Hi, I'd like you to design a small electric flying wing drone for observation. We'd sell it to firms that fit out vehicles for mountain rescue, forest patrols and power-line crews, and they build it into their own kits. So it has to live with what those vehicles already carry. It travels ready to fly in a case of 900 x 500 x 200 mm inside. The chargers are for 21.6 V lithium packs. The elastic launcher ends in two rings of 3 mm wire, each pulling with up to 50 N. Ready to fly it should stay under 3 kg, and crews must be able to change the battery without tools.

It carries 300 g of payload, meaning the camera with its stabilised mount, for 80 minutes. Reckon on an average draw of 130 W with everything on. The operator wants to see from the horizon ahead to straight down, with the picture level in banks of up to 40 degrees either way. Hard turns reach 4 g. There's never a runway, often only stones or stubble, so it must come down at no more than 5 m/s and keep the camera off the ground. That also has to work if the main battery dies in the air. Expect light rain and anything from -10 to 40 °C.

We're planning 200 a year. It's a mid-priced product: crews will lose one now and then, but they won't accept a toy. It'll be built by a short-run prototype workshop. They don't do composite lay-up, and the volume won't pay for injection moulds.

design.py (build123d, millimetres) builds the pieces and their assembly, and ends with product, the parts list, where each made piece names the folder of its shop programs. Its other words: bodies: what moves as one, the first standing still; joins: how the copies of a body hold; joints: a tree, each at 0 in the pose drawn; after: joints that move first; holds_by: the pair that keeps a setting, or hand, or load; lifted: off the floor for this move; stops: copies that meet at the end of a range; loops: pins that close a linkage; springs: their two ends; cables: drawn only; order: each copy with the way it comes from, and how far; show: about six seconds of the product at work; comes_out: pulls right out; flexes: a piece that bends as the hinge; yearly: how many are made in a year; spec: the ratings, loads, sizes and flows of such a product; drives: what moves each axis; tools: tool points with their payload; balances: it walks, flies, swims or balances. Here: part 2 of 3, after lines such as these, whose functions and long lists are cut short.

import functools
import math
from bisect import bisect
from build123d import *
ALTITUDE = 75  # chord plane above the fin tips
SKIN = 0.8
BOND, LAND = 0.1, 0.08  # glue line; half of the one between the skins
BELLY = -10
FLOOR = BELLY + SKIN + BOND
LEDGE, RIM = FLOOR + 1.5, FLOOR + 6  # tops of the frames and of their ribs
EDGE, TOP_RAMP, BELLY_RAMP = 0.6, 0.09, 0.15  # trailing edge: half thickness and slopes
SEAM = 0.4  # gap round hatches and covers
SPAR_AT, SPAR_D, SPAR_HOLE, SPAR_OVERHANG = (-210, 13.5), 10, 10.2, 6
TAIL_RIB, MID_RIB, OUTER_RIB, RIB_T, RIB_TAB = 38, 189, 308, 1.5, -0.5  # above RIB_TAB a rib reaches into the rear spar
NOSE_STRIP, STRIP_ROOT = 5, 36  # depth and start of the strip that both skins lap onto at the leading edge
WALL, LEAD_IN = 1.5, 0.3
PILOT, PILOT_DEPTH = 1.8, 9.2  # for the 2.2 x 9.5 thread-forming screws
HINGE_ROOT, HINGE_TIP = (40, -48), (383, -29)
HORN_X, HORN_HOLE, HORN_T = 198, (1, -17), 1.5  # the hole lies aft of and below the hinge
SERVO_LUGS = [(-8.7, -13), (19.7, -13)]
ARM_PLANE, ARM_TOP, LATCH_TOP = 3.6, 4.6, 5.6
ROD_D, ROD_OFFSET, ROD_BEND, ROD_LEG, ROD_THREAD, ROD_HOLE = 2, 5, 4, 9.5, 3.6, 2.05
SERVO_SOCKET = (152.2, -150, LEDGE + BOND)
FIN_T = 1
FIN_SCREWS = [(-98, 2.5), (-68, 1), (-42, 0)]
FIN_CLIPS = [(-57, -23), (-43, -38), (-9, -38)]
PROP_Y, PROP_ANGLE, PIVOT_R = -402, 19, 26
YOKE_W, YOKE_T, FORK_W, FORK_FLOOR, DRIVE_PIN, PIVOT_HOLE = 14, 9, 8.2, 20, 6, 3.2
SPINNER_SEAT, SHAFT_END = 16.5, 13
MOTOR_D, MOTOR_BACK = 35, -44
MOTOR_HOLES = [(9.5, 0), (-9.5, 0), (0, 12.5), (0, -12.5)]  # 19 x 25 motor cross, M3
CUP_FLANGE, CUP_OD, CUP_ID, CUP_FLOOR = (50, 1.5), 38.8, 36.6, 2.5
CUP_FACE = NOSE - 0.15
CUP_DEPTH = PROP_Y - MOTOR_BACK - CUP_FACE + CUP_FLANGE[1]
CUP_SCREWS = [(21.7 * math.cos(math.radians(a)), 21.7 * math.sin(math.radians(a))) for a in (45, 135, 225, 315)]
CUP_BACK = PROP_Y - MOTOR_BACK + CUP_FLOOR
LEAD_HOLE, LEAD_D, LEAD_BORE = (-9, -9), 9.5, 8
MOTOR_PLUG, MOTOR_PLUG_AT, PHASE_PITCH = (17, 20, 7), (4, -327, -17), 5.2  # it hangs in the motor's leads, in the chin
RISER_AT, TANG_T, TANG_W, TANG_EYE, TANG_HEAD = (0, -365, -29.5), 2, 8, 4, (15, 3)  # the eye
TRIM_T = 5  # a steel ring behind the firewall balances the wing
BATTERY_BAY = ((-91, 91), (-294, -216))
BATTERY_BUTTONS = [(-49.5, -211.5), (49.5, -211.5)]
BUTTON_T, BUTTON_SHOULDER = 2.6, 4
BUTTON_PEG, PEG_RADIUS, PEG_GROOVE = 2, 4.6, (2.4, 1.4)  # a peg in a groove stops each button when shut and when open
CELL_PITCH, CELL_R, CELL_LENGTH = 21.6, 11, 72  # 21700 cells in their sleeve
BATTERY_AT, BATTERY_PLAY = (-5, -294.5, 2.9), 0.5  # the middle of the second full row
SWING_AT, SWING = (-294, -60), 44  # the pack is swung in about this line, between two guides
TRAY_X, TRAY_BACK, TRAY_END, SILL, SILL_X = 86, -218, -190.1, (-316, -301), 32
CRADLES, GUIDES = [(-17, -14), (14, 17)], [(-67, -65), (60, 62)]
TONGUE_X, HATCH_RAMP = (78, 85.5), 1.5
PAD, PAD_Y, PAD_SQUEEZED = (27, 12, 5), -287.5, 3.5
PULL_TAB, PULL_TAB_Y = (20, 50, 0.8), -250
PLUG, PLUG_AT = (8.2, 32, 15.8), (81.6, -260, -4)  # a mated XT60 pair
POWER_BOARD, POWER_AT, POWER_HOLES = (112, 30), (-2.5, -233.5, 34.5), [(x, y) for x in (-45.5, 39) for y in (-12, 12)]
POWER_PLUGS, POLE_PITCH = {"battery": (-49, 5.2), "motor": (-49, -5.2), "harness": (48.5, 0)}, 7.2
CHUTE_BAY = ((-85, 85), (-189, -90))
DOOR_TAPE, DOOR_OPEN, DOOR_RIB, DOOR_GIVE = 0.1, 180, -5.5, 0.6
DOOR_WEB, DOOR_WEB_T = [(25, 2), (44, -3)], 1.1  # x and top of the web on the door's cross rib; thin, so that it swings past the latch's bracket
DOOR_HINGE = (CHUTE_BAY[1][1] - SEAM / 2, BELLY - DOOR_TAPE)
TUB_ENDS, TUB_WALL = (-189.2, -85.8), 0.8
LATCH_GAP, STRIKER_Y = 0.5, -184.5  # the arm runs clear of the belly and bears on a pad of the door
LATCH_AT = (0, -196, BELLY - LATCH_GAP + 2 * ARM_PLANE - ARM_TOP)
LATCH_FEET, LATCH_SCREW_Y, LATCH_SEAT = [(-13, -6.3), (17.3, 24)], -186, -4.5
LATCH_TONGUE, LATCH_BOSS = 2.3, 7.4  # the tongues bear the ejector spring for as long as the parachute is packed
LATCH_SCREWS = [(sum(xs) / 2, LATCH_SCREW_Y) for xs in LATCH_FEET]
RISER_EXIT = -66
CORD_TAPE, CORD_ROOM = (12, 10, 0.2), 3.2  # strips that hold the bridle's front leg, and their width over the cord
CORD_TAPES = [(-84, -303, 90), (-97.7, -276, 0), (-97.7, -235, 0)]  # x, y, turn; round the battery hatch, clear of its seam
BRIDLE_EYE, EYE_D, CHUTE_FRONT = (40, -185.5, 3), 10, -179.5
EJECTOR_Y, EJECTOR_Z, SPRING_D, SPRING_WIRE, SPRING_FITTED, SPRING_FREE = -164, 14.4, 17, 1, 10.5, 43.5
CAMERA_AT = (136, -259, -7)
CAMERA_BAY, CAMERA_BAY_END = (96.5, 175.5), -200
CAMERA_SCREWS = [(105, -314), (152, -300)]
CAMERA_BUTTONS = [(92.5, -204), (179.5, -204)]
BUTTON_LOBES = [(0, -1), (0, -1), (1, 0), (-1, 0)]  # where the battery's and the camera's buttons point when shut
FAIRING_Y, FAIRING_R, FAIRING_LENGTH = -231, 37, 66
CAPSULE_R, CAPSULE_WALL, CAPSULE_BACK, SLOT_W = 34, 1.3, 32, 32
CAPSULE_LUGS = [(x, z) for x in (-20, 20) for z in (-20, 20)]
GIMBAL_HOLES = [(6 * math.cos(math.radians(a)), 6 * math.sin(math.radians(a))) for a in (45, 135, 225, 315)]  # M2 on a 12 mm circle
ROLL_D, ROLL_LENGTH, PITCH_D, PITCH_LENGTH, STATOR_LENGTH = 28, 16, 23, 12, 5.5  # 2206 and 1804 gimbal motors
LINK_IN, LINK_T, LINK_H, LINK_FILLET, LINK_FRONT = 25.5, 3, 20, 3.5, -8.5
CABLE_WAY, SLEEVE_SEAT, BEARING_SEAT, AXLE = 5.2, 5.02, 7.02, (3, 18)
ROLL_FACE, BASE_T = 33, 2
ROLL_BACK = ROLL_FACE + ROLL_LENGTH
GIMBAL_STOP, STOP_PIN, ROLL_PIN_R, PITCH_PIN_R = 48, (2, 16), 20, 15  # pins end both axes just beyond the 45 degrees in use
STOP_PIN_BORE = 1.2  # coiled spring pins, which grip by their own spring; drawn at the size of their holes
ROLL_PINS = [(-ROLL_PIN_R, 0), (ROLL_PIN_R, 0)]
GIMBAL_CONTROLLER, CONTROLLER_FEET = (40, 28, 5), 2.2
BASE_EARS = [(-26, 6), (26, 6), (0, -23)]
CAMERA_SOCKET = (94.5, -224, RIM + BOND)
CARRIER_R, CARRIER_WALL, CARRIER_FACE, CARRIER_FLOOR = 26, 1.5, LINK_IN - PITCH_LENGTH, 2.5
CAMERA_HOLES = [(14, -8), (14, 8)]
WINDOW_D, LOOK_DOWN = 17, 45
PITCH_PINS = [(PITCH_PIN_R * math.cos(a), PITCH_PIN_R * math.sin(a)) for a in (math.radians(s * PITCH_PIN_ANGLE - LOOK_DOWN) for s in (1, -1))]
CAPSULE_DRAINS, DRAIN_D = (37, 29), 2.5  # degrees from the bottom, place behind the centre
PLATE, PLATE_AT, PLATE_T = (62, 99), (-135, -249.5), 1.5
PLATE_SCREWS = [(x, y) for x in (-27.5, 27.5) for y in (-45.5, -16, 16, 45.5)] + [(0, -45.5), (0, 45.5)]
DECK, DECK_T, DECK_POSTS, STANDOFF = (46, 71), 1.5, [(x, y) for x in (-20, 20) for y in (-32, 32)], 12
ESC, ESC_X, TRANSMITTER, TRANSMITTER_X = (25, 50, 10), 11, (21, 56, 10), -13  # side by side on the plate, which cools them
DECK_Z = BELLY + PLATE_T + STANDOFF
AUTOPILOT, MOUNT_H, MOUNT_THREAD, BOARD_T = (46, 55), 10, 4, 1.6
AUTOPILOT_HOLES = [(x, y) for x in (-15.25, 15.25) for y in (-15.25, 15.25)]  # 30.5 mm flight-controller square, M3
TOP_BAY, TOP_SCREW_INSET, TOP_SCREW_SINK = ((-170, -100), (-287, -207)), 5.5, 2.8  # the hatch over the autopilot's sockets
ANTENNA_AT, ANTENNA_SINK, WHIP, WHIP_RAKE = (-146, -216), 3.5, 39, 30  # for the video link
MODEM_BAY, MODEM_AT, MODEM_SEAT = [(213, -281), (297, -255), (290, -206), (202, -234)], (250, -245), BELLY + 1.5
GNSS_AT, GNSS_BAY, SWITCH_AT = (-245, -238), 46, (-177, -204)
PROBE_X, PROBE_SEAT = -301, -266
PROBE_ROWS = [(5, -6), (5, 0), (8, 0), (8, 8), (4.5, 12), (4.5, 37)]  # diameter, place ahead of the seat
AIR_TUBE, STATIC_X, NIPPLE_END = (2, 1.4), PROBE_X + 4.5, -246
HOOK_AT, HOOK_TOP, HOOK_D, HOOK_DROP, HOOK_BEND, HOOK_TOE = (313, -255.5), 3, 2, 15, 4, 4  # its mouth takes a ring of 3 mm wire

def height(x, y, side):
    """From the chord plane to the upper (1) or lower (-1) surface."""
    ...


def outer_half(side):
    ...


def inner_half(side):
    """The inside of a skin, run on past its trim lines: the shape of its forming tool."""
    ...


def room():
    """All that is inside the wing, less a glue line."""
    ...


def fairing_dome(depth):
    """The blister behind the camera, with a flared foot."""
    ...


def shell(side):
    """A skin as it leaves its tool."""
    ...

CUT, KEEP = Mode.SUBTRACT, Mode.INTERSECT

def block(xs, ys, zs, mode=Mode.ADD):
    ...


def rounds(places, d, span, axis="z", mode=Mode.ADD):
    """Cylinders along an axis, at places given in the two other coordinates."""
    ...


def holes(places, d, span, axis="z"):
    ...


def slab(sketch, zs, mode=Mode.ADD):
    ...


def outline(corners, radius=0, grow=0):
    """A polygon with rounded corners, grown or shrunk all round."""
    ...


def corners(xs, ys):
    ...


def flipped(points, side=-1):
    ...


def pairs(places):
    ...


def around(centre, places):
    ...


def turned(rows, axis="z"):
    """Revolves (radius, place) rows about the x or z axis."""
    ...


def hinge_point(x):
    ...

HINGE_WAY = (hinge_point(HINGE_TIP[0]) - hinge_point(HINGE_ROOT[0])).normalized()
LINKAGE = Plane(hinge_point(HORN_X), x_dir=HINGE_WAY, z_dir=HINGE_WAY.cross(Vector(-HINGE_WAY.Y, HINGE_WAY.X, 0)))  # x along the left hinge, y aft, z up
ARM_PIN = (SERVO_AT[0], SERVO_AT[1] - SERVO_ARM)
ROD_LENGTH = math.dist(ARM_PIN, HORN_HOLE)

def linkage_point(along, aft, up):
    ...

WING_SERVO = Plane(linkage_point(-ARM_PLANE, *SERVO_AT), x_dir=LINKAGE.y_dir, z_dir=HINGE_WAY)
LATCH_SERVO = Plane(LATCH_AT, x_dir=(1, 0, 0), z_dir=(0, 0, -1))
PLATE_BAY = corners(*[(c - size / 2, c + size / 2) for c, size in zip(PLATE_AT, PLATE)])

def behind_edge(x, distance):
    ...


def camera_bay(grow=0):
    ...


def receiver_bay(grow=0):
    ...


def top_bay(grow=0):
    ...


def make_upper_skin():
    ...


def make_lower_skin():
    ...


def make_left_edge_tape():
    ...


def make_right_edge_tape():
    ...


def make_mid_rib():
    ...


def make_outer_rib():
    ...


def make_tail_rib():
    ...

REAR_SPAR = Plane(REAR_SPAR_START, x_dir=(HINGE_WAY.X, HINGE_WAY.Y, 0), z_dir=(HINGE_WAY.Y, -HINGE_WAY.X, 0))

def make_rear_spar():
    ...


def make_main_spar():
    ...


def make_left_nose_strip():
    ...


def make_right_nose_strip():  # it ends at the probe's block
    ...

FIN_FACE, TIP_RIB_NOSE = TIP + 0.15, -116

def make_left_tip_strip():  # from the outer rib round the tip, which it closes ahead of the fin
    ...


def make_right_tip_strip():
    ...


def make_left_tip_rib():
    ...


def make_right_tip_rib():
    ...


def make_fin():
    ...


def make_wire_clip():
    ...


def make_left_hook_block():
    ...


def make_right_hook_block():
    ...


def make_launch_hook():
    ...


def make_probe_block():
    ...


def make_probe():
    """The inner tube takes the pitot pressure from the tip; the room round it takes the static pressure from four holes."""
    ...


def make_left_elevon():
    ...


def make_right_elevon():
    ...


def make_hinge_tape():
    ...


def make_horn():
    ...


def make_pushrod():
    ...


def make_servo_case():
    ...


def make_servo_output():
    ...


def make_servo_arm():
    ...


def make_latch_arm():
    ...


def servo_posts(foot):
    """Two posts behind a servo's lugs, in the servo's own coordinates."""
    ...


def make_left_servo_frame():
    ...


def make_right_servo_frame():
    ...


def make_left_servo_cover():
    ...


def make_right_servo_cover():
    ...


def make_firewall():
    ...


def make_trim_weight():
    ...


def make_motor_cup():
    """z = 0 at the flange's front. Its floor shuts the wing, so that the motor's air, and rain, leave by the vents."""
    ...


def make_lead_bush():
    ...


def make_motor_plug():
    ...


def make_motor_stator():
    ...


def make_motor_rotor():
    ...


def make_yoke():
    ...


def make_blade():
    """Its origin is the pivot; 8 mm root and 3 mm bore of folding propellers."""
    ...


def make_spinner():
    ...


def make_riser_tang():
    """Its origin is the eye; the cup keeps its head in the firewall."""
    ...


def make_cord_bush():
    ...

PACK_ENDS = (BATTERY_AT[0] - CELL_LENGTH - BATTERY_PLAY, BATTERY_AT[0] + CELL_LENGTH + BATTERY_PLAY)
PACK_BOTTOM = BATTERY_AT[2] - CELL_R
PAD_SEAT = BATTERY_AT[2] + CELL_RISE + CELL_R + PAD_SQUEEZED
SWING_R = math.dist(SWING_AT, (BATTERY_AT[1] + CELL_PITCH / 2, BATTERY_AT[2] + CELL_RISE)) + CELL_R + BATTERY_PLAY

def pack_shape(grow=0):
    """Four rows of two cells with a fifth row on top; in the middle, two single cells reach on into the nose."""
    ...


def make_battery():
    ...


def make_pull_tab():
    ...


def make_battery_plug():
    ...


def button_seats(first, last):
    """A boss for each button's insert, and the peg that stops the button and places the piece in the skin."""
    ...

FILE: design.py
def make_battery_tray():
    side, top, front, nose = TRAY_X + WALL, 48, BATTERY_BAY[1][0], CUP_BACK + TRIM_T + 0.8
    (spar_y, spar_z), (eye_x, eye_y, eye_z) = SPAR_AT, BRIDLE_EYE
    posts = [(POWER_AT[0] - x, POWER_AT[1] + y) for x, y in POWER_HOLES]
    window = Plane.YZ * outline(around((POWER_AT[1], 0), [(-11.5, 33), (-11.5, 25), (0, 17), (12, 17), (12, 33)]), 1.5)  # for the board's leads
    with BuildPart() as tray:
        for xs in CRADLES:  # two ribs cradle the pack's nose
            block(xs, (nose, PAD_Y + 7), (BATTERY_AT[2] + 5, top))
        block((CRADLES[0][0], CRADLES[1][1]), (nose, nose + WALL), (CUP_OD / 2, top))
        for xs in GUIDES:  # two more keep it off the power board as it swings
            block(xs, (PAD_Y + 7, TRAY_BACK), (-1, top))
            extrude(Pos(xs[0], 0, 0) * window, amount=xs[1] - xs[0], dir=(1, 0, 0), mode=CUT)
        block((GUIDES[0][0], GUIDES[1][1]), (PAD_Y + 7, PAD_Y + 9.5), (0, top))
        add(Pos(BATTERY_AT) * pack_shape(BATTERY_PLAY), mode=CUT)
        with BuildPart(mode=CUT):
            rounds([SWING_AT], 2 * SWING_R, (-side, side), "x")
            block((-side, side), (BATTERY_AT[1] - CELL_PITCH / 2, TRAY_BACK), (-10, top), KEEP)
        block((CRADLES[0][0], CRADLES[1][1]), (PAD_Y - 7, PAD_Y + 7.5), (PAD_SEAT, PAD_SEAT + WALL))
        block((-side, side), SILL, (-25, PACK_BOTTOM - 0.05))
        block((-SILL_X, SILL_X), SILL, (-25, PACK_BOTTOM - 2), CUT)  # the motor's leads lie under the sill
        for end, x in zip(PACK_ENDS, (-1, 1)):
            block((end, end + x * WALL), SILL, (FLOOR, -1))
            block((end, x * side), (SILL[0], SILL[0] + WALL), (FLOOR, -1))
            block((x * TRAY_X, x * side), (SILL[0], TRAY_END), (FLOOR, top))  # the side walls are the root ribs
            block((x * TRAY_X, x * 94), (front - 4, TRAY_BACK + 6), (FLOOR, LEDGE))
        block((-side, side), (TRAY_BACK, TRAY_END), (FLOOR, LEDGE))
        block((-side, side), (TRAY_BACK, TRAY_BACK + 1.2), (FLOOR, top))
        for x in (eye_x, -eye_x):
            block((x - TANG_T / 2, x + TANG_T / 2), (TRAY_BACK, TRAY_END), (spar_z, top))
        rounds(posts, 6, (POWER_AT[2], top))
        for x, _ in posts[::2]:
            block((x - 1.1, x + 1.1), (PAD_Y + 7, TRAY_BACK), (POWER_AT[2] + 2, top))
        add(room(), mode=KEEP)
        holes(posts, 3, (POWER_AT[2], top))
        button_seats(0, 2)

        # the plug's pocket, open toward the hatch
        (x, y, z), (width, length, high) = PLUG_AT, PLUG
        block((x - width / 2 - WALL, TRAY_X), (y - 8, y + 8), (z + 2, z + high + WALL))
        block((x + width / 2 - WALL, TRAY_X), (y - length / 2 - WALL, y + length / 2 + WALL), (z + 2, z + high))
        block((x - width / 2 - 0.3, TRAY_X), (y - length / 2 - 0.3, y + length / 2 + 0.3), (z, z + high + 0.3), CUT)

        # two webs reach from the spar into the parachute's tub, with the eyes of the bridle's rear legs; the spar is bonded in the middle collar only
        for x in (eye_x, -eye_x):
            with BuildSketch(Plane.YZ.offset(x)):
                with Locations((spar_y, spar_z)):
                    Circle(SPAR_D / 2 + 2.5)
                with Locations((eye_y, eye_z)):
                    Circle(EYE_D / 2)
                make_hull()
                Polygon((TRAY_END - 10, LEDGE), (TRAY_END, LEDGE), (TRAY_END, eye_z), (TRAY_END - 10, spar_z - 5), align=None)
            extrude(amount=TANG_T / 2, both=True)
        rounds([SPAR_AT], SPAR_D + 4.6, (-6, 6), "x")
        holes([(eye_y, eye_z)], TANG_EYE, (-eye_x - 2, eye_x + 2), "x")
        holes([SPAR_AT], SPAR_HOLE, (-side, side), "x")
        for x in (1, -1):
            holes([(-199.5, 1.5)], 14, (x * TRAY_X, x * side), "x")  # wide enough for the plugs
        extrude(Pos(-side, 0, 0) * window, amount=WALL, dir=(1, 0, 0), mode=CUT)

        for xs in LATCH_FEET:  # the latch's bracket stands on two tongues, which a driver reaches through the parachute's opening
            block(xs, (LATCH_AT[1] - 8, TRAY_END), (LEDGE, LATCH_SEAT))
            block(xs, (TRAY_END, LATCH_SCREW_Y + 3.5), (LATCH_SEAT - LATCH_TONGUE, LATCH_SEAT))
        holes(LATCH_SCREWS, 2.4, (LEDGE, LATCH_SEAT))
        block((LATCH_FEET[0][1], LATCH_FEET[1][0]), (LATCH_AT[1] - 6.3, TRAY_END), (FLOOR, LEDGE), CUT)
    return tray.part


def hatch_bulge(wall):
    base = [(x, y, BELLY + 0.5 + wall) for x, y in corners((-84 + wall / 2, 84 - wall / 2), (-290.5 + wall / 2, -221.2 - wall))]
    low = [(x, y, z + wall) for (x, y), z in zip(corners((-77, 77), (-278, -223 - wall)), (-17, -17, -12, -12))]
    return Solid.make_loft([Wire.make_polygon(base), Wire.make_polygon(low)], ruled=True)


def make_battery_hatch():
    front, back = BATTERY_BAY[1][0], TRAY_BACK - 2.4
    with BuildPart() as hatch:
        slab(outline(corners(*BATTERY_BAY), 4.5, -SEAM), (-30, -5))
        add(outer_half(-1), mode=KEEP)
        add(hatch_bulge(0))
        add(inner_half(-1), mode=CUT)
        add(hatch_bulge(1.2), mode=CUT)
        for x in (1, -1):  # tongues under the skin's edge
            xs = (x * TONGUE_X[0], x * TONGUE_X[1])
            block(xs, (front - 3, front + 4.5), (FLOOR, LEDGE))
            block(xs, (front + 0.6, front + 4.5), (BELLY + 0.3, LEDGE))
        with BuildPart():
            for end, x in zip(PACK_ENDS, (-1, 1)):
                with BuildSketch(Plane.YZ.offset(end - x * 3)):  # a saddle, which rises behind the pack as a chock
                    Polygon((-278, -20), (-234, -20), (-234, -9), (-238, 0), (-244, 0), (-278, -8), align=None)
                extrude(amount=-x * 2)
                with BuildSketch(Plane.XZ.offset(-back)):  # a cheek
                    Polygon((end, -20), (end + x * 2.4, -20), (end + x * 2.4, -2), (end + x * HATCH_RAMP, -2), (end, -6), align=None)
                extrude(amount=back - front - 2)
                with BuildSketch(Plane.XZ.offset(-back)):  # ramps lead the hatch in between the tray's walls
                    wall = x * (TRAY_X - 0.3)
                    Polygon((end + x, -20), (wall, -20), (wall, FLOOR + 1), (wall - x * HATCH_RAMP, -3), (end + x, -3), align=None)
                extrude(amount=1.6)
            for x in (*PACK_ENDS, 0):
                with BuildSketch(Plane.YZ.offset(x * 0.9)):
                    wall = TRAY_BACK - 0.3
                    Polygon((back - 1, -20), (wall, -20), (wall, FLOOR + 1), (wall - HATCH_RAMP, -3), (back - 1, -3), align=None)
                extrude(amount=1.5, both=True)
            block(PACK_ENDS, (back - 1.6, back), (-20, -3))
            block((PLUG_AT[0] - 2, PLUG_AT[0] - 0.5), (PLUG_AT[1] - 12, PLUG_AT[1] + 12), (-20, PLUG_AT[2] - 0.1))  # it shuts the plug's pocket
            add(Pos(BATTERY_AT) * pack_shape(0.05), mode=CUT)
            add(hatch_bulge(0.6) + Pos(0, -255, BELLY + 0.5) * Box(180, 77, 20, align=(Align.CENTER, Align.CENTER, Align.MIN)), mode=KEEP)
    return hatch.part


def turn_button(radius):
    with BuildPart() as button:
        with BuildSketch() as plan:
            Circle(radius)
            with Locations((-3.7, 0)):
                Rectangle(20, 20, align=(Align.MAX, Align.CENTER), mode=CUT)
            fillet(plan.vertices().filter_by(lambda v: v.X < 0), 1.5)
        extrude(amount=BUTTON_T)
        chamfer(button.edges().group_by(Axis.Z)[-1], 0.5)
        holes([(0, 0)], 4.3, (0, BUTTON_T))
        width, depth = PEG_GROOVE
        short = math.degrees((width - BUTTON_PEG) / 2 / PEG_RADIUS)
        with BuildSketch():  # half a turn, from shut to open
            SlotArc(CenterArc((0, 0), PEG_RADIUS, short - 90, 180 - 2 * short, mode=Mode.PRIVATE), width)
        extrude(amount=depth, mode=CUT)
    return button.part


def make_battery_button():
    return turn_button(9.2)


def make_camera_button():
    return turn_button(6.8)


def unit(size, radius=1):
    """A bought unit in a plain case, standing on z = 0."""
    with BuildPart() as case:
        Box(*size, align=(Align.CENTER, Align.CENTER, Align.MIN))
        fillet(case.edges().filter_by(Axis.Z), radius)
    return case.part


def make_battery_pad():
    return unit(PAD, 3)


def make_motor_controller():
    return unit(ESC, 2)


def board(size, places, d):
    with BuildPart() as pcb:
        with BuildSketch():
            RectangleRounded(*size, 2)
        extrude(amount=BOARD_T)
        holes(places, d, (0, BOARD_T))
    return pcb.part


def make_power_board():
    with BuildPart() as pcb:
        add(board(POWER_BOARD, POWER_HOLES, 2.2))
        for name in ("battery", "motor"):  # their leads are soldered in
            holes(around(POWER_PLUGS[name], pairs([(POLE_PITCH / 2, 0)])), 3, (0, BOARD_T))
    return pcb.part


# ---------------------------------------------------------------- parachute

SPRING_SPIGOT = SPRING_D - 2 * SPRING_WIRE - 0.6


def make_parachute_tub():  # the upper skin is its roof
    front, back = TUB_ENDS
    half, seat = CHUTE_BAY[0][1] + 0.2, EJECTOR_Z + SPRING_FITTED
    with BuildPart() as tub:
        block((-half - TUB_WALL, half + TUB_WALL), (front - TUB_WALL, back + TUB_WALL), (FLOOR, 45))
        block((-TRAY_X - WALL, TRAY_X + WALL), (front - TUB_WALL, front), (FLOOR, 45))
        block((-half - 4, half + 4), (front - TUB_WALL, back + 4), (FLOOR, LEDGE))
        block((-half, half), (front, back), (FLOOR, 45), CUT)
        block((-half, half), (EJECTOR_Y - 0.5, EJECTOR_Y + 0.5), (seat, 45))  # two ribs carry the spring's seat
        block((-0.5, 0.5), (front, EJECTOR_Y), (seat, 45))
        rounds([(0, EJECTOR_Y)], SPRING_D + 1, (seat, 45))
        add(room(), mode=KEEP)
        rounds([(0, EJECTOR_Y)], SPRING_SPIGOT, (seat - 3, seat))
        holes([(0, EJECTOR_Y)], SPRING_SPIGOT - 2, (EJECTOR_Z, 45))
        for x in (1, -1):
            block((x * (half - 2.5), x * half), (front, back - 12), (BELLY + SKIN + DOOR_GIVE, LEDGE))  # the door's stops leave it room to give under the latch
            eye = x * BRIDLE_EYE[0]
            block((eye - TANG_T / 2 - 0.3, eye + TANG_T / 2 + 0.3), (front - 2, front), (BELLY, BRIDLE_EYE[2] + EYE_D), CUT)  # the bridle's eyes reach in here
        block((LATCH_FEET[0][0] - 0.5, LATCH_FEET[1][1] + 0.5), (front - 2, front), (BELLY, 22), CUT)  # the latch's servo comes out this way
    return tub.part


def make_latch_bracket():  # the servo is screwed to it on the bench
    y, back = LATCH_AT[1], LATCH_SCREW_Y + 3.5
    with BuildPart() as bracket:
        for xs in LATCH_FEET:
            block(xs, (y - PILOT_DEPTH, back), (LATCH_SEAT, LATCH_AT[2] + 8.6))
            block(xs, (LATCH_SCREW_Y - 3.5, back), (LATCH_SEAT, LATCH_SEAT + LATCH_BOSS))
        block((LATCH_FEET[0][1], LATCH_FEET[1][0]), (y + 6.3, y + 8.3), (LATCH_SEAT, LATCH_SEAT + LATCH_BOSS))
        with Locations(LATCH_SERVO):
            servo_posts(-8)
        holes(LATCH_SCREWS, PILOT, (LATCH_SEAT, LATCH_SEAT + LATCH_BOSS))
    return bracket.part


def make_parachute_hatch():
    front, back = CHUTE_BAY[1]
    with BuildPart() as hatch:
        slab(outline(corners(*CHUTE_BAY), 2, -SEAM), (BELLY, BELLY + SKIN))
        for x in (-78, -40, 0, 40, 78):  # ribs, whose ends lie on the skin behind the hinge
            block((x - 0.9, x + 0.9), (CHUTE_FRONT - 1, back - SEAM), (BELLY, DOOR_RIB))
            block((x - 0.9, x + 0.9), (back - 2, back + 2.5), (FLOOR, DOOR_RIB))
        block((-80, 80), (CHUTE_FRONT - 1.8, CHUTE_FRONT - 0.2), (BELLY, DOOR_WEB[-1][1]))
        with BuildSketch(Plane.XZ.offset(0.2 - CHUTE_FRONT)):  # a web keeps the front corners flush against the spring
            Polygon(*DOOR_WEB[::-1], *flipped(DOOR_WEB)[::-1], align=None)
        extrude(amount=DOOR_WEB_T)
        block((-0.9, 0.9), (STRIKER_Y - 2, CHUTE_FRONT - 1), (BELLY, DOOR_RIB))  # the middle rib runs on over the latch's pad
        with Locations((LATCH_AT[0], STRIKER_Y, BELLY - LATCH_GAP / 2 + 0.02)):  # the latch's arm rides up onto this pad
            Cone(1.5, 4, LATCH_GAP)
        slab(outline(corners((RISER_EXIT - 1.6, RISER_EXIT + 1.6), (front - 2, front + 3.4)), 1.5), (BELLY, 0), CUT)
    return hatch.part


def make_door_tape():
    with BuildPart() as tape:
        Box(160, 19, DOOR_TAPE)
    return tape.part


def make_cord_tape():  # pressed down on both sides of the cord
    (width, length, thick), r = CORD_TAPE, CORD_ROOM / 2
    ys = (-length / 2, length / 2)
    with BuildPart() as tape:
        block((-width / 2, width / 2), ys, (0, thick))
        block((-r - thick, r + thick), ys, (0, r))
        rounds([(0, r)], 2 * (r + thick), ys, "y")
        block((-r, r), ys, (-1, r), CUT)
        holes([(0, r)], 2 * r, ys, "y")
    return tape.part


def make_parachute():
    with BuildPart() as pack:
        block((-82, 82), (CHUTE_FRONT, -107), (DOOR_RIB + 0.05, EJECTOR_Z - 1.1))
        fillet(pack.edges().filter_by(Axis.X), 4)
    return pack.part


def make_ejector_plate():
    with BuildPart() as plate:
        slab(outline(corners((-35, 35), (-14, 26)), 8), (-1, 0))
        rounds([(0, 0)], SPRING_SPIGOT, (0, 3))
        holes([(0, 0)], SPRING_SPIGOT - 2, (0, 3))
        block((-31, 31), (SPRING_D / 2 + 1, SPRING_D / 2 + 2), (0, 3))
    return plate.part


def ring(outside, bore, length):
    with BuildPart() as piece:
        rounds([(0, 0)], outside, (0, length))
        holes([(0, 0)], bore, (0, length))
    return piece.part


def make_ejector_spring():
    return ring(SPRING_D, SPRING_D - 2 * SPRING_WIRE, SPRING_FITTED)


# ---------------------------------------------------------------- camera module

SCREW_PAD, SCREW_PAD_SEAT, HOUSING_RIM = (-9.6, -7.5), 7.6, 2.6
ISOLATOR_T, ISOLATOR_FREE = 1.5, 1.8


def camera_opening(grow=0):
    x0, x1 = CAMERA_BAY[0] + 1.5, CAMERA_BAY[1] - 1.5
    return outline([behind_edge(x0, 20), behind_edge(x1, 20), (x1, CAMERA_BAY_END), (x0, CAMERA_BAY_END)], 2, grow)


def make_camera_frame():
    x0, x1 = CAMERA_BAY
    front = [behind_edge(x, NOSE_STRIP + 0.5) for x in (94.2, x1 + 7)]
    with BuildPart() as frame:
        slab(outline([*front, (x1 + 7, CAMERA_BAY_END + 6.5), (94.2, CAMERA_BAY_END + 6.5)]), (FLOOR, RIM))
        block((x0 + 0.5, x1 + 4), (-335, CAMERA_BAY_END + 3.5), (LEDGE, RIM), CUT)
        slab(outline([*front, behind_edge(x1 + 7, 20), behind_edge(94.2, 20)]), (FLOOR, -1))
        add(room(), mode=KEEP)
        button_seats(2, 4)
        slab(camera_opening(), (BELLY, 0), CUT)
        with BuildSketch(Plane.XY.offset(BELLY)):  # the seats of the housing's screw pads are open to the bay
            with Locations(*CAMERA_SCREWS):
                SlotCenterPoint((0, SCREW_PAD_SEAT / 2), (0, 0), SCREW_PAD_SEAT)
        extrude(amount=SCREW_PAD[1] - BELLY, mode=CUT)
        holes(CAMERA_SCREWS, 3, (BELLY, 0))
    return frame.part


def capsule(radius, back):
    with BuildPart() as body:
        with BuildSketch():
            with BuildLine():
                CenterArc((0, 0), radius, -90, 90)
                Polyline((radius, 0), (radius, back), (0, back), (0, -radius))
            make_face()
        revolve(axis=Axis.Y)
    return body.part.rotate(Axis.Y, -90)


def make_camera_housing():
    x, y, z = CAMERA_AT
    face = y + ROLL_BACK - ISOLATOR_T
    with BuildPart() as housing:
        slab(camera_bay(-SEAM), (-60, 0))
        add(shell(-1), mode=KEEP)
        block((x - 45, x + 45), (y - 45, FAIRING_Y + 0.5), (-60, BELLY - BOND), CUT)
        for side in (1, -1):  # rims and posts inside
            block((x + side * 35, x + side * 37.6), (y - 22, FAIRING_Y + 8), (BELLY + 0.4, -3))
            block((x + side * 35, x + side * 37.6), (FAIRING_Y, face), (FLOOR + 0.3, -3))
            block((x + side * 22, x + side * 36), (face - 7, face), (-11, -3))
        with BuildPart():  # the rims run on round the front, and carry the gimbal's weight to the screws' pads
            slab(camera_opening(-SEAM), (BELLY + 0.4, -3))
            slab(camera_opening(-SEAM - HOUSING_RIM), (BELLY, 0), CUT)
            block(CAMERA_BAY, (y - 20, 0), (BELLY, 0), CUT)
            for pad_x, pad_y in CAMERA_SCREWS:
                block((pad_x - 3.5, pad_x + 3.5), (pad_y, pad_y + 6), SCREW_PAD)
        with BuildPart():  # bulkhead under the roll motor
            block((x - 40, x + 40), (face - 2, face), (-50, -10.5))
            add(fairing_dome(SKIN / 2), mode=KEEP)
            holes([(x, z)], ROLL_D + 4, (face - 2, face), "y")
        flank = math.radians(90 - GIMBAL_STOP) - math.asin(STOP_PIN[0] / 2 / ROLL_PIN_R)
        with BuildSketch(Plane.XZ.offset(-face)):  # the block that stops the roll pins
            with Locations((x, z)):
                Circle(ROLL_PIN_R + 3)
                Circle(ROLL_D / 2 + 2.5, mode=CUT)
                Polygon((0, 0), (-40 * math.tan(flank), -40), (40 * math.tan(flank), -40), align=None, mode=KEEP)
        extrude(amount=7)
        ears = around((x, z), BASE_EARS)
        rounds(ears, 8.5, (face - 7, face), "y")
        holes(ears, 4, (face - 7, face), "y")
        add(Pos(CAMERA_AT) * capsule(CAPSULE_R + 1, ROLL_FACE + 1), mode=CUT)
        rounds(CAMERA_SCREWS, 7, SCREW_PAD)
        holes(CAMERA_SCREWS, 7, (-12, SCREW_PAD[0]))
        holes(CAMERA_SCREWS, 2.4, (-12, 0))
    return housing.part


def make_capsule():
    with BuildPart() as shell_:
        add(capsule(CAPSULE_R, CAPSULE_BACK))
        add(capsule(CAPSULE_R - CAPSULE_WALL, CAPSULE_BACK), mode=CUT)
        block((-SLOT_W / 2, SLOT_W / 2), (-40, CAPSULE_BACK - 4), (-40, 14), CUT)
        lugs = (CAPSULE_BACK - PILOT_DEPTH, CAPSULE_BACK)
        rounds(CAPSULE_LUGS, 6, lugs, "y")
        rounds([(1.1 * x, 1.1 * z) for x, z in CAPSULE_LUGS], 5.5, lugs, "y")
        holes(CAPSULE_LUGS, PILOT, lugs, "y")
        for side in (1, -1):
            with Locations(Rot(0, side * CAPSULE_DRAINS[0], 0)):
                holes([(0, CAPSULE_DRAINS[1])], DRAIN_D, (-CAPSULE_R - 1, -CAPSULE_R + CAPSULE_WALL + 0.2))
    return shell_.part


def make_capsule_disc():
    with BuildPart() as disc:
        rounds([(0, 0)], 2 * CAPSULE_R - 1, (0, ROLL_FACE - CAPSULE_BACK))
        holes(GIMBAL_HOLES + CAPSULE_LUGS + ROLL_PINS, 2.4, (0, 1))
        holes([(0, 0)], CABLE_WAY, (0, 1))
    return disc.part


def make_gimbal_base():
    with BuildPart() as base:
        slab(outline([(-5.5, -28), (5.5, -28), (11, -9), (31, 0), (31, 11), (-31, 11), (-31, 0), (-11, -9)], 4), (0, BASE_T))
        holes(GIMBAL_HOLES, 2.4, (0, BASE_T))
        holes(BASE_EARS, 4.6, (0, BASE_T))
        holes([(0, 0)], CABLE_WAY, (0, BASE_T))
    return base.part


def gimbal_motor_half(d, length):
    """Rotor or stator, with its tapped face on z = 0 and a hollow shaft."""
    with BuildPart() as half:
        rounds([(0, 0)], d, (0, length))
        chamfer(half.edges().sort_by(Axis.Z)[0], 0.6)
        holes(GIMBAL_HOLES, 2, (0, 4.5))
        holes([(0, 0)], SLEEVE_SEAT, (0, length))
    return half.part


def make_cable_bush():  # it reaches into the motor's hollow shaft and centres it
    with BuildPart() as sleeve:
        turned([(2, -5.5), (2.2, -5.5), (2.49, -5.2), (2.49, 0), (3.4, 0), (3.4, 0.5), (2, 0.5)])
    return sleeve.part


def make_gimbal_controller():
    width = GIMBAL_CONTROLLER[0]
    with BuildPart() as case:
        add(Pos(0, 0, CONTROLLER_FEET) * unit(GIMBAL_CONTROLLER))
        for side in (1, -1):
            block((side * (width / 2 - 9), side * (width / 2 - 1)), (-10, 4), (0, CONTROLLER_FEET))
    return case.part


def make_bearing_outer_ring():  # F683
    with BuildPart() as outer:
        turned([(2.2, 0), (3.5, 0), (3.5, 2.2), (4.05, 2.2), (4.05, 3), (2.2, 3)])
    return outer.part


def link_plan():
    out, inside = LINK_IN + LINK_T, CAPSULE_BACK - LINK_T
    with BuildSketch() as plan:
        Polygon((-out, LINK_FRONT), (-LINK_IN, LINK_FRONT), (-LINK_IN, inside), (LINK_IN, inside), (LINK_IN, LINK_FRONT), (out, LINK_FRONT), (out, CAPSULE_BACK),
                (-out, CAPSULE_BACK), align=None)
        fillet(plan.vertices().filter_by(lambda v: v.Y > 0), LINK_FILLET)
    return plan.sketch


def make_camera_link():
    with BuildPart() as link:
        slab(link_plan(), (-LINK_H / 2, LINK_H / 2))
        for axis, span in (("y", (20, CAPSULE_BACK)), ("x", (LINK_IN, LINK_IN + LINK_T))):
            holes(GIMBAL_HOLES, 2.4, span, axis)
            holes([(0, 0)], SLEEVE_SEAT, span, axis)
        holes(ROLL_PINS, STOP_PIN[0], (20, CAPSULE_BACK), "y")
        holes([(0, 0)], BEARING_SEAT, (-LINK_IN - LINK_T, -LINK_IN), "x")  # seat of a flanged 683 bearing
        chamfer(link.edges().filter_by(GeomType.CIRCLE).sort_by(Axis.X)[0], LEAD_IN)
    return link.part


CARRIER_RIM = -CARRIER_FACE + 1.1


def make_camera_carrier():
    inside, floor = CARRIER_R - CARRIER_WALL, CARRIER_FACE - CARRIER_FLOOR
    with BuildPart() as carrier:
        turned([(CARRIER_R - 0.5, CARRIER_FACE), (CARRIER_R, CARRIER_FACE - 0.5), (CARRIER_R, CARRIER_RIM), (inside, CARRIER_RIM), (inside, floor),
                (SLEEVE_SEAT / 2, floor), (SLEEVE_SEAT / 2, CARRIER_FACE)], "x")
        holes(PITCH_PINS, STOP_PIN[0], (floor, CARRIER_FACE), "x")
        holes(GIMBAL_HOLES + CAMERA_HOLES, 2.4, (floor, CARRIER_FACE), "x")
        holes([(0, 0)], WINDOW_D, (-CARRIER_R - 1, -15), "y")
    return carrier.part


SPIGOT_R, BOSS_END, AXLE_SEAT = CARRIER_R - CARRIER_WALL - 0.05, 0.5 - LINK_IN, AXLE[0] + 0.02  # the boss stays clear of the fork and of its bearing
COVER_ROWS = [(SPIGOT_R - LEAD_IN, 2 - CARRIER_FACE), (SPIGOT_R, 2 - CARRIER_FACE - LEAD_IN), (SPIGOT_R, 1 - CARRIER_FACE), (CARRIER_R, 1 - CARRIER_FACE),
              (CARRIER_R, -CARRIER_FACE), (4, -CARRIER_FACE), (4, BOSS_END + 0.5), (3.5, BOSS_END)]


def make_carrier_cover():
    with BuildPart() as cover:
        turned([(AXLE_SEAT / 2, COVER_ROWS[0][1]), *COVER_ROWS, (AXLE_SEAT / 2, BOSS_END)], "x")
        holes(CAMERA_HOLES, 2.4, (-CARRIER_FACE, COVER_ROWS[0][1]), "x")
    return cover.part


GUARD_BORE, GUARD_SEAT, GUARD_OUTSIDE = 12, (14.1, 1), [(WINDOW_D / 2 - 0.05, -2.5), (WINDOW_D / 2 - 0.05, 0), (10.5, 0), (10.5, 1.7), (9.7, 2.5)]


def make_lens_guard():
    (seat_d, seat_z), front, back = GUARD_SEAT, GUARD_OUTSIDE[-1][1], GUARD_OUTSIDE[0][1]
    with BuildPart() as guard:
        turned([(GUARD_BORE / 2, back), *GUARD_OUTSIDE, (seat_d / 2, front), (seat_d / 2, seat_z), (GUARD_BORE / 2, seat_z)])
    return guard.part


def make_lens_glass():
    with BuildPart() as glass:
        rounds([(0, 0)], 14, (0, 1))
    return glass.part


def make_camera():
    left, right = COVER_ROWS[0][1], CARRIER_FACE - CARRIER_FLOOR
    with BuildPart() as camera:
        block((left, right - 2.5), (-14, 18), (-12.5, 12.5))
        rounds([(0, 0)], 16, (-22.5, -14), "y")
        rounds(CAMERA_HOLES, 5, (right - 2.5, right), "x")
        holes(CAMERA_HOLES, 2, (right - 5, right), "x")
        holes(CAMERA_HOLES, 2, (left, left + 5), "x")
    return camera.part


# ---------------------------------------------------------------- avionics

SWITCH_SEAT = BELLY + PLATE_T + 2


def make_plate_frame():
    seat = BELLY + PLATE_T
    with BuildPart() as frame:
        slab(outline(PLATE_BAY, 2, 5), (FLOOR, SWITCH_SEAT))
        slab(outline(corners((SWITCH_AT[0] - 6, SWITCH_AT[0] + 9), (SWITCH_AT[1] - 6, SWITCH_AT[1] + 6)), 2), (FLOOR, SWITCH_SEAT))  # it backs the arming switch
        add(room(), mode=KEEP)
        slab(outline(PLATE_BAY, 2, SEAM), (BELLY, seat), CUT)
        slab(outline(PLATE_BAY, 2), (seat, seat + 4.5))
        slab(outline(PLATE_BAY, 8, -7), (BELLY, 0), CUT)
        holes(around(PLATE_AT, PLATE_SCREWS), 3, (BELLY, 0))
        holes([SWITCH_AT], 6.3, (BELLY, 0))
    return frame.part


def make_heat_plate():
    with BuildPart() as plate:
        with BuildSketch():
            RectangleRounded(*PLATE, 2)
        extrude(amount=PLATE_T)
        holes(PLATE_SCREWS, 2.4, (0, PLATE_T))
        holes(DECK_POSTS, 2.4, (0, PLATE_T))
    return plate.part


def make_avionics_deck():
    with BuildPart() as deck:
        with BuildSketch():
            RectangleRounded(*DECK, 3)
        extrude(amount=DECK_T)
        holes(DECK_POSTS, 2.4, (0, DECK_T))
        holes(AUTOPILOT_HOLES, 3.4, (0, DECK_T))
    return deck.part


def make_autopilot():
    return board(AUTOPILOT, AUTOPILOT_HOLES, 3.2)


def make_rubber_mount():
    with BuildPart() as mount:
        rounds([(0, 0)], 8, (0, MOUNT_H))
        holes([(0, 0)], 3, (0, MOUNT_THREAD))
        holes([(0, 0)], 3, (MOUNT_H - MOUNT_THREAD, MOUNT_H))
    return mount.part


def make_modem_frame():
    with BuildPart() as frame:
        slab(outline(MODEM_BAY, 3, 4), (FLOOR, -5.5))
        slab(outline(MODEM_BAY, 3, -2.5), (FLOOR, -5.5), CUT)
        add(room(), mode=KEEP)
    return frame.part


def make_modem_cover():
    with BuildPart() as cover:
        slab(outline(MODEM_BAY, 3, -SEAM), (-15, -2))
        add(shell(-1), mode=KEEP)
        with BuildPart():  # a flat pad for the modem
            slab(outline(MODEM_BAY, 3, -3), (-15, MODEM_SEAT))
            add(Pos(0, 0, SKIN / 2) * outer_half(-1), mode=KEEP)
    return cover.part


def upper_frame(bay):
    """A ledge under the edge of a hatch in the upper skin."""
    with BuildPart() as frame:
        slab(bay(4), (5, 45))
        add(room(), mode=KEEP)
        add(Pos(0, 0, -2) * room(), mode=CUT)
        slab(bay(-2.5), (0, 45), CUT)
    return frame.part


def upper_cover(bay):
    with BuildPart() as cover:
        slab(bay(-SEAM), (5, 45))
        add(shell(1), mode=KEEP)
    return cover.part


def make_receiver_frame():
    return upper_frame(receiver_bay)


def make_receiver_cover():
    return upper_cover(receiver_bay)


TOP_SCREWS = [(x, y, height(x, y, 1) - TOP_SCREW_SINK) for x, y in corners(*[(a + TOP_SCREW_INSET, b - TOP_SCREW_INSET) for a, b in TOP_BAY])]  # under their heads

ANTENNA_SEAT = (*ANTENNA_AT, height(*ANTENNA_AT, 1) - ANTENNA_SINK)


def make_top_frame():
    with BuildPart() as frame:
        for x, y, z in TOP_SCREWS:
            rounds([(x, y)], 11.5, (z - WALL - 3.6, 45))
        add(room(), mode=KEEP)
        add(upper_frame(top_bay))
        for x, y, z in TOP_SCREWS:
            holes([(x, y)], 7.4, (z - WALL, 45))
            holes([(x, y)], 3, (z - WALL - 3.6, z))
    return frame.part


def make_top_cover():  # the aircraft lands on it, so screws and antenna are sunk
    wells = [(place, 4.8, 2.4) for place in TOP_SCREWS] + [(ANTENNA_SEAT, 7.4, 4.3)]
    with BuildPart() as cover:
        for (x, y, z), well, _ in wells:
            rounds([(x, y)], well + 2, (z - WALL, 45))
        add(outer_half(1), mode=KEEP)
        add(upper_cover(top_bay))
        for (x, y, z), well, bore in wells:
            holes([(x, y)], well, (z, 45))
            holes([(x, y)], bore, (z - WALL, z))
    return cover.part


SWITCH_THREAD = SWITCH_SEAT - BELLY + 1.8


def make_arming_switch():
    with BuildPart() as switch:
        block((-4.5, 4.5), (-4.5, 4.5), (0, 9))
        rounds([(0, 0)], 6, (-SWITCH_THREAD, 0))
        rounds([(0, 0)], 3.6, (-SWITCH_THREAD - 1.2, 0))
    return switch.part


def make_stub_antenna():  # a wire raked aft, which lies flat when the aircraft lands on it
    with BuildPart() as antenna:
        turned([(0, -5), (2, -5), (2, 0), (3.5, 0), (3.5, 2.5), (0, 3)])
        with Locations(Pos(0, 0, 2) * Rot(-WHIP_RAKE, 0, 0)):
            rounds([(0, 0)], 1.2, (0, WHIP))
            rounds([(0, 0)], 2.4, (WHIP - 3, WHIP))
    return antenna.part


# ---------------------------------------------------------------- standard parts

HEADS = {"ISO4762": {2: (3.8, 2), 2.5: (4.5, 2.5), 3: (5.5, 3)}, "ISO7045": {2: (4, 1.6)}, "ISO7380": {3: (5.7, 1.65)}, "TAPPING": {2.2: (4.2, 1.8)}}


@functools.cache
def make_screw(standard, d, length):
    head, high = HEADS[standard][d]
    crown = [(head / 2, high)] if standard == "ISO4762" else [(head / 2, high / 3), (head * 0.32, high)]
    tip = [(0.2, -length), (d / 2, 1.8 - length)] if standard == "TAPPING" else [(d / 2, -length)]
    with BuildPart() as screw:
        turned([(0, -length), *tip, (d / 2, 0), (head / 2, 0), *crown, (0, high)])
        with BuildSketch(Plane.XY.offset(high)):
            if standard in ("ISO4762", "ISO7380"):
                RegularPolygon(0.42 * d, 6)
            else:
                Rectangle(d, 0.25 * d)
                Rectangle(0.25 * d, d)
        extrude(amount=-0.55 * high, mode=CUT)
    return screw.part


def make_nut(d, across, high, collar=0):
    with BuildPart() as nut:
        with BuildSketch():
            RegularPolygon(across / 2, 6, major_radius=False)
        extrude(amount=high)
        if collar:
            rounds([(0, 0)], across - 0.4, (high, high + collar))
        holes([(0, 0)], d, (0, high + collar))
    return nut.part


def make_pin(d, length, bore=0):
    with BuildPart() as pin:
        rounds([(0, 0)], d, (0, length))
        chamfer(pin.edges().filter_by(GeomType.CIRCLE), d / 10)
        if bore:
            holes([(0, 0)], bore, (0, length))
    return pin.part


@functools.cache
def make_insert(d, length):
    with BuildPart() as insert:
        rounds([(0, 0)], d + 1, (-length, 0))
        holes([(0, 0)], d, (-length, 0))
    return insert.part


def make_shoulder_screw(shoulder):
    """DIN 923, M3: the shoulder seats on an insert, so the screw is tight whatever turns or gives under its head."""
    with BuildPart() as screw:
        turned([(0, -shoulder - 4.5), (1.5, -shoulder - 4.5), (1.5, -shoulder), (1.98, -shoulder), (1.98, 0), (3.5, 0), (3.5, 1.3), (3, 1.8), (0, 1.8)])
        block((-4, 4), (-0.4, 0.4), (0.9, 2), CUT)
    return screw.part


# ---------------------------------------------------------------- places

X, Y, Z = Vector(1, 0, 0), Vector(0, 1, 0), Vector(0, 0, 1)
AIR = Pos(0, 0, ALTITUDE)


def facing(origin, z_dir, x_dir=None):
    return Location(Plane(origin, x_dir=x_dir or (Y if abs(Vector(z_dir).X) > 0.9 else X), z_dir=z_dir))


def opposite(place, thickness=None):
    """The same piece on the right wing: one that is symmetric about its own xz plane or, with a thickness, a flat one."""
    plane = Plane(place)
    origin, x_dir, z_dir = (Vector(-v.X, v.Y, v.Z) for v in (plane.origin, plane.x_dir, plane.z_dir))
    return facing(origin, z_dir, x_dir) if thickness is None else facing(origin + z_dir * thickness, -z_dir, x_dir)


def both(place, thickness=None):
    return [AIR * place, AIR * opposite(place, thickness)]


def below(places, z):
    return [AIR * facing((x, y, z), -Z) for x, y in places]


PROP_FIXED = AIR * facing((0, PROP_Y, 0), -Y)
PROP = PROP_FIXED * Rot(0, 0, PROP_ANGLE)
BLADES = [PROP * Rot(0, 0, turn) * Pos(PIVOT_R, 0, 0) for turn in (0, 180)]
CUP = AIR * facing((0, CUP_FACE - CUP_FLANGE[1], 0), -Y)
ROLL = AIR * Pos(CAMERA_AT)
PITCH = ROLL * Rot(LOOK_DOWN, 0, 0)
BUSHES = [ROLL * facing((0, ROLL_BACK + BASE_T, 0), Y), ROLL * facing((0, CAPSULE_BACK - LINK_T, 0), -Y), ROLL * facing((LINK_IN + LINK_T, 0, 0), X),
          PITCH * facing((CARRIER_FACE - CARRIER_FLOOR, 0, 0), -X)]
SERVOS = [*both(Location(WING_SERVO)), AIR * Location(LATCH_SERVO)]
ARMS = both(Location(WING_SERVO) * Rot(0, 0, -90))
RODS = both(facing(linkage_point(ROD_OFFSET, *ARM_PIN), HINGE_WAY, linkage_point(0, *HORN_HOLE) - linkage_point(0, *ARM_PIN)))
LUG_SIDES = (-1, 1, -1)
STACK = AIR * Pos(*PLATE_AT, 0)
AUTOPILOT_PLACE = STACK * Pos(0, 0, DECK_Z + DECK_T + MOUNT_H)
POWER = AIR * facing(POWER_AT, -Z, -X)
BUTTONS = [AIR * facing((x, y, BELLY - 0.03), -Z, Vector(lobe)) for (x, y), lobe in zip(BATTERY_BUTTONS + CAMERA_BUTTONS, BUTTON_LOBES)]
BUTTON_HEAD = BUTTON_SHOULDER - SKIN - BOND - 0.03
BASE_SHOULDER = BASE_T + 2 * ISOLATOR_T
EYES = [RISER_AT, BRIDLE_EYE, (-BRIDLE_EYE[0], *BRIDLE_EYE[1:])]
PROBE = AIR * facing((PROBE_X, PROBE_SEAT, 0), -Y)
PITOT_LENGTH, STATIC_LENGTH = NIPPLE_END - PROBE_SEAT + PROBE_ROWS[-1][1], NIPPLE_END - PROBE_SEAT + PROBE_ROWS[0][1] - 2

if __name__ == "__main__":
    m2x5, m2x6, tapping = make_screw("ISO7045", 2, 5), make_screw("ISO4762", 2, 6), make_screw("TAPPING", 2.2, 9.5)
    m3x5, m3x6 = (make_screw("ISO7380", 3, length) for length in (5, 6))
    m2_insert, m3_insert = make_insert(2, 3), make_insert(3, 6)
    button_screw, base_screw = make_shoulder_screw(BUTTON_SHOULDER), make_shoulder_screw(BASE_SHOULDER)
    mid_rib, outer_rib, tail_rib, rear_spar, fin = make_mid_rib(), make_outer_rib(), make_tail_rib(), make_rear_spar(), make_fin()
    clip, hook, tape, horn, rod, keeper = make_wire_clip(), make_launch_hook(), make_hinge_tape(), make_horn(), make_pushrod(), make_nut(2, 4, 1.6, 0.6)
    case, output, arm, blade, servo_socket = make_servo_case(), make_servo_output(), make_servo_arm(), make_blade(), unit((3, 14, 8), 0.4)
    battery_button, camera_button, wave_washer, cable_bush = make_battery_button(), make_camera_button(), ring(7, 4.2, BUTTON_HEAD - BUTTON_T), make_cable_bush()
    isolator, standoff, mount, locknut = ring(8, 4, ISOLATOR_FREE), make_nut(2, 4, STANDOFF), make_rubber_mount(), make_nut(3, 5.5, 2.4, 1.6)
    cord_bush, cord_tape, stop_pin = make_cord_bush(), make_cord_tape(), make_pin(*STOP_PIN, STOP_PIN_BORE)
    assembly = Compound(children=[
        AIR * make_lower_skin(),  # Lower skin-1
        AIR * make_upper_skin(),  # Upper skin-1
        AIR * make_left_edge_tape(),  # Left edge tape-1
        AIR * make_right_edge_tape(),  # Right edge tape-1
        AIR * Pos(0, *SPAR_AT) * make_main_spar(),  # Main spar-1
        *[p * mid_rib for p in both(facing((MID_RIB - RIB_T / 2, 0, 0), X), RIB_T)],  # Mid rib
        *[p * outer_rib for p in both(facing((OUTER_RIB - RIB_T / 2, 0, 0), X), RIB_T)],  # Outer rib
        *[p * tail_rib for p in both(facing((TAIL_RIB - RIB_T / 2, 0, 0), X), RIB_T)],  # Tail rib
        *[p * rear_spar for p in both(Location(REAR_SPAR), RIB_T)],  # Rear spar
        AIR * make_left_nose_strip(),  # Left nose strip-1
        AIR * make_right_nose_strip(),  # Right nose strip-1
        AIR * make_left_tip_strip(),  # Left tip strip-1
        AIR * make_right_tip_strip(),  # Right tip strip-1
        AIR * make_left_tip_rib(),  # Left tip rib-1
        AIR * make_right_tip_rib(),  # Right tip rib-1
        *[p * fin for p in both(facing((FIN_FACE, 0, 0), X), FIN_T)],  # Fin
        *[AIR * facing((s * (FIN_FACE + FIN_T), y, z), X * s) * tapping for s in (1, -1) for y, z in FIN_SCREWS],  # Fin screw
        *[AIR * facing((s * FIN_FACE, y, z), X * -s, way) * clip for s in (1, -1) for (y, z), way in zip(FIN_CLIPS, (Z, Y, Y))],  # Wire clip
        AIR * make_left_hook_block(),  # Left hook block-1
        AIR * make_right_hook_block(),  # Right hook block-1
        *[AIR * Pos(x, y, HOOK_TOP) * hook for x, y in pairs([HOOK_AT])],  # Launch hook
        AIR * make_probe_block(),  # Probe block-1
        PROBE * make_probe(),  # Probe-1
        AIR * facing((PROBE_X, NIPPLE_END, 0), -Y) * ring(*AIR_TUBE, PITOT_LENGTH),  # Pitot tube-1
        AIR * facing((STATIC_X, NIPPLE_END, 0), -Y) * ring(*AIR_TUBE, STATIC_LENGTH),  # Static tube-1

        AIR * make_left_elevon(),  # Left elevon-1
        AIR * make_right_elevon(),  # Right elevon-1
        *[p * tape for p in both(facing(hinge_point((HINGE_ROOT[0] + HINGE_TIP[0]) / 2) + Z * 0.03, (0, TOP_RAMP, 1), HINGE_WAY), 0)],  # Hinge tape
        *[p * horn for p in both(facing(linkage_point(-HORN_T / 2, 0, 0), HINGE_WAY, LINKAGE.y_dir), HORN_T)],  # Horn
        *[p * rod for p in RODS],  # Pushrod
        *[p * facing((x, 0, -ROD_OFFSET - 1.1), -Z) * keeper for p in RODS for x in (0, ROD_LENGTH)],  # Rod keeper
        *[p * case for p in SERVOS],  # Servo case
        *[p * output for p in SERVOS],  # Servo output
        *[p * facing((x, side, z), Y * side) * tapping for p, side in zip(SERVOS, LUG_SIDES) for x, z in SERVO_LUGS],  # Servo screw
        *[p * arm for p in ARMS],  # Servo arm
        SERVOS[2] * Rot(0, 0, -90) * make_latch_arm(),  # Latch arm-1
        *[p * Pos(0, 0, top) * m2x5 for p, top in zip(SERVOS, (ARM_TOP, ARM_TOP, LATCH_TOP))],  # Arm screw
        AIR * make_left_servo_frame(),  # Left servo frame-1
        AIR * make_right_servo_frame(),  # Right servo frame-1
        *[p * servo_socket for p in both(Pos(SERVO_SOCKET))],  # Servo socket
        AIR * make_left_servo_cover(),  # Left servo cover-1
        AIR * make_right_servo_cover(),  # Right servo cover-1

        AIR * make_firewall(),  # Firewall-1
        AIR * facing((0, CUP_BACK + BOND + TRIM_T, 0), -Y) * make_trim_weight(),  # Trim weight-1
        CUP * make_motor_cup(),  # Motor cup-1
        *[CUP * Pos(x, y, 0) * tapping for x, y in CUP_SCREWS],  # Cup screw
        CUP * facing((*LEAD_HOLE, -CUP_DEPTH - CUP_FLOOR), -Z) * make_lead_bush(),  # Lead bush-1
        AIR * Pos(MOTOR_PLUG_AT) * make_motor_plug(),  # Motor plug-1
        PROP_FIXED * make_motor_stator(),  # Motor stator-1
        *[PROP_FIXED * facing((x, y, MOTOR_BACK - CUP_FLOOR), -Z) * m3x6 for x, y in MOTOR_HOLES],  # Motor screw
        PROP * make_motor_rotor(),  # Motor rotor-1
        PROP * make_yoke(),  # Yoke-1
        PROP * Pos(0, 0, YOKE_T / 2) * ring(10, 5.3, 1),  # Yoke washer-1
        PROP * Pos(0, 0, YOKE_T / 2 + 1) * make_nut(5, 8, 4.7, 1.5),  # Yoke nut-1
        *[p * blade for p in BLADES],  # Blade
        *[p * facing((0, YOKE_W / 2, 0), Y) * make_screw("ISO4762", 3, 20) for p in BLADES],  # Pivot screw
        *[p * facing((0, -YOKE_W / 2, 0), -Y) * locknut for p in BLADES],  # Pivot nut
        PROP * make_spinner(),  # Spinner-1
        PROP * Pos(0, 0, SPINNER_SEAT) * make_screw("ISO4762", 2.5, 8),  # Spinner screw-1
        AIR * facing(Vector(RISER_AT) - X * TANG_T / 2, X) * make_riser_tang(),  # Riser tang-1
        *[AIR * facing(Vector(eye) + X * TANG_T / 2, X) * cord_bush for eye in EYES],  # Cord bush

        AIR * make_battery_tray(),  # Battery tray-1
        AIR * Pos(0, PAD_Y, PAD_SEAT - PAD[2]) * make_battery_pad(),  # Battery pad-1
        AIR * Pos(BATTERY_AT) * make_battery(),  # Battery-1
        AIR * Pos(BATTERY_AT[0] - 20, PULL_TAB_Y, PACK_BOTTOM - PULL_TAB[2]) * make_pull_tab(),  # Pull tab-1
        AIR * Pos(PLUG_AT) * make_battery_plug(),  # Battery plug-1
        AIR * make_battery_hatch(),  # Battery hatch-1
        *[p * battery_button for p in BUTTONS[:2]],  # Battery button
        *[p * camera_button for p in BUTTONS[2:]],  # Camera button
        *[p * m3_insert for p in below(BATTERY_BUTTONS + CAMERA_BUTTONS, FLOOR)],  # Button insert
        *[p * Pos(0, 0, BUTTON_T) * wave_washer for p in BUTTONS],  # Button washer
        *[p * Pos(0, 0, BUTTON_HEAD) * button_screw for p in BUTTONS],  # Button screw
        POWER * make_power_board(),  # Power board-1
        *[POWER * Pos(x, y, 0) * m2_insert for x, y in POWER_HOLES],  # Power insert
        *[POWER * Pos(x, y, BOARD_T) * m2x5 for x, y in POWER_HOLES],  # Power screw

        AIR * make_parachute_tub(),  # Parachute tub-1
        AIR * make_latch_bracket(),  # Latch bracket-1
        *[p * tapping for p in below(LATCH_SCREWS, LATCH_SEAT - LATCH_TONGUE)],  # Bracket screw
        AIR * make_parachute_hatch(),  # Parachute hatch-1
        AIR * Pos(0, *DOOR_HINGE) * Pos(0, 0, DOOR_TAPE / 2 - 0.02) * make_door_tape(),  # Door tape-1
        *[AIR * facing((x, y, BELLY - BOND), -Z) * Rot(0, 0, turn) * cord_tape for x, y, turn in CORD_TAPES],  # Cord tape
        AIR * make_parachute(),  # Parachute-1
        AIR * Pos(0, EJECTOR_Y, EJECTOR_Z) * make_ejector_plate(),  # Ejector plate-1
        AIR * Pos(0, EJECTOR_Y, EJECTOR_Z) * make_ejector_spring(),  # Ejector spring-1

        AIR * make_camera_frame(),  # Camera frame-1
        *[p * m2_insert for p in below(CAMERA_SCREWS, SCREW_PAD[1])],  # Housing insert
        AIR * Pos(CAMERA_SOCKET) * unit((6, 14, 6), 0.4),  # Camera socket-1
        AIR * make_camera_housing(),  # Camera housing-1
        *[p * m2x5 for p in below(CAMERA_SCREWS, SCREW_PAD[0])],  # Housing screw
        *[ROLL * facing((x, ROLL_BACK - ISOLATOR_T, z), Y) * m3_insert for x, z in BASE_EARS],  # Base insert
        *[ROLL * facing((x, y - (ISOLATOR_FREE - ISOLATOR_T) / 2, z), Y) * isolator for y in (ROLL_BACK - ISOLATOR_T, ROLL_BACK + BASE_T) for x, z in BASE_EARS],  # Isolator
        *[ROLL * facing((x, ROLL_BACK + BASE_T + ISOLATOR_T, z), Y) * base_screw for x, z in BASE_EARS],  # Base screw
        ROLL * facing((0, ROLL_BACK + BASE_T, 0), -Y) * make_gimbal_base(),  # Gimbal base-1
        ROLL * facing((0, ROLL_BACK + BASE_T, 0), Y) * make_gimbal_controller(),  # Gimbal controller-1
        ROLL * facing((0, ROLL_BACK, 0), -Y) * gimbal_motor_half(ROLL_D, STATOR_LENGTH),  # Roll stator-1
        *[ROLL * facing((x, ROLL_BACK + BASE_T, z), Y) * m2x6 for x, z in GIMBAL_HOLES],  # Roll stator screw
        ROLL * facing((0, ROLL_FACE, 0), Y) * gimbal_motor_half(ROLL_D, ROLL_LENGTH - STATOR_LENGTH - 0.1),  # Roll rotor-1
        ROLL * facing((0, CAPSULE_BACK, 0), Y) * make_capsule_disc(),  # Capsule disc-1
        ROLL * make_camera_link(),  # Camera link-1
        *[ROLL * facing((x, CAPSULE_BACK - LINK_T, z), Y) * stop_pin for x, z in ROLL_PINS],  # Roll stop pin
        *[ROLL * facing((x, CAPSULE_BACK - LINK_T, z), -Y) * make_screw("ISO4762", 2, 8) for x, z in GIMBAL_HOLES],  # Roll rotor screw
        ROLL * make_capsule(),  # Capsule-1
        *[ROLL * facing((x, ROLL_FACE, z), Y) * tapping for x, z in CAPSULE_LUGS],  # Capsule screw
        ROLL * facing((LINK_IN, 0, 0), -X) * gimbal_motor_half(PITCH_D, STATOR_LENGTH),  # Pitch stator-1
        *[ROLL * facing((LINK_IN + LINK_T, y, z), X) * m2x6 for y, z in GIMBAL_HOLES],  # Pitch stator screw
        ROLL * facing((-LINK_IN - LINK_T + 2.2, 0, 0), -X) * make_bearing_outer_ring(),  # Bearing outer ring-1
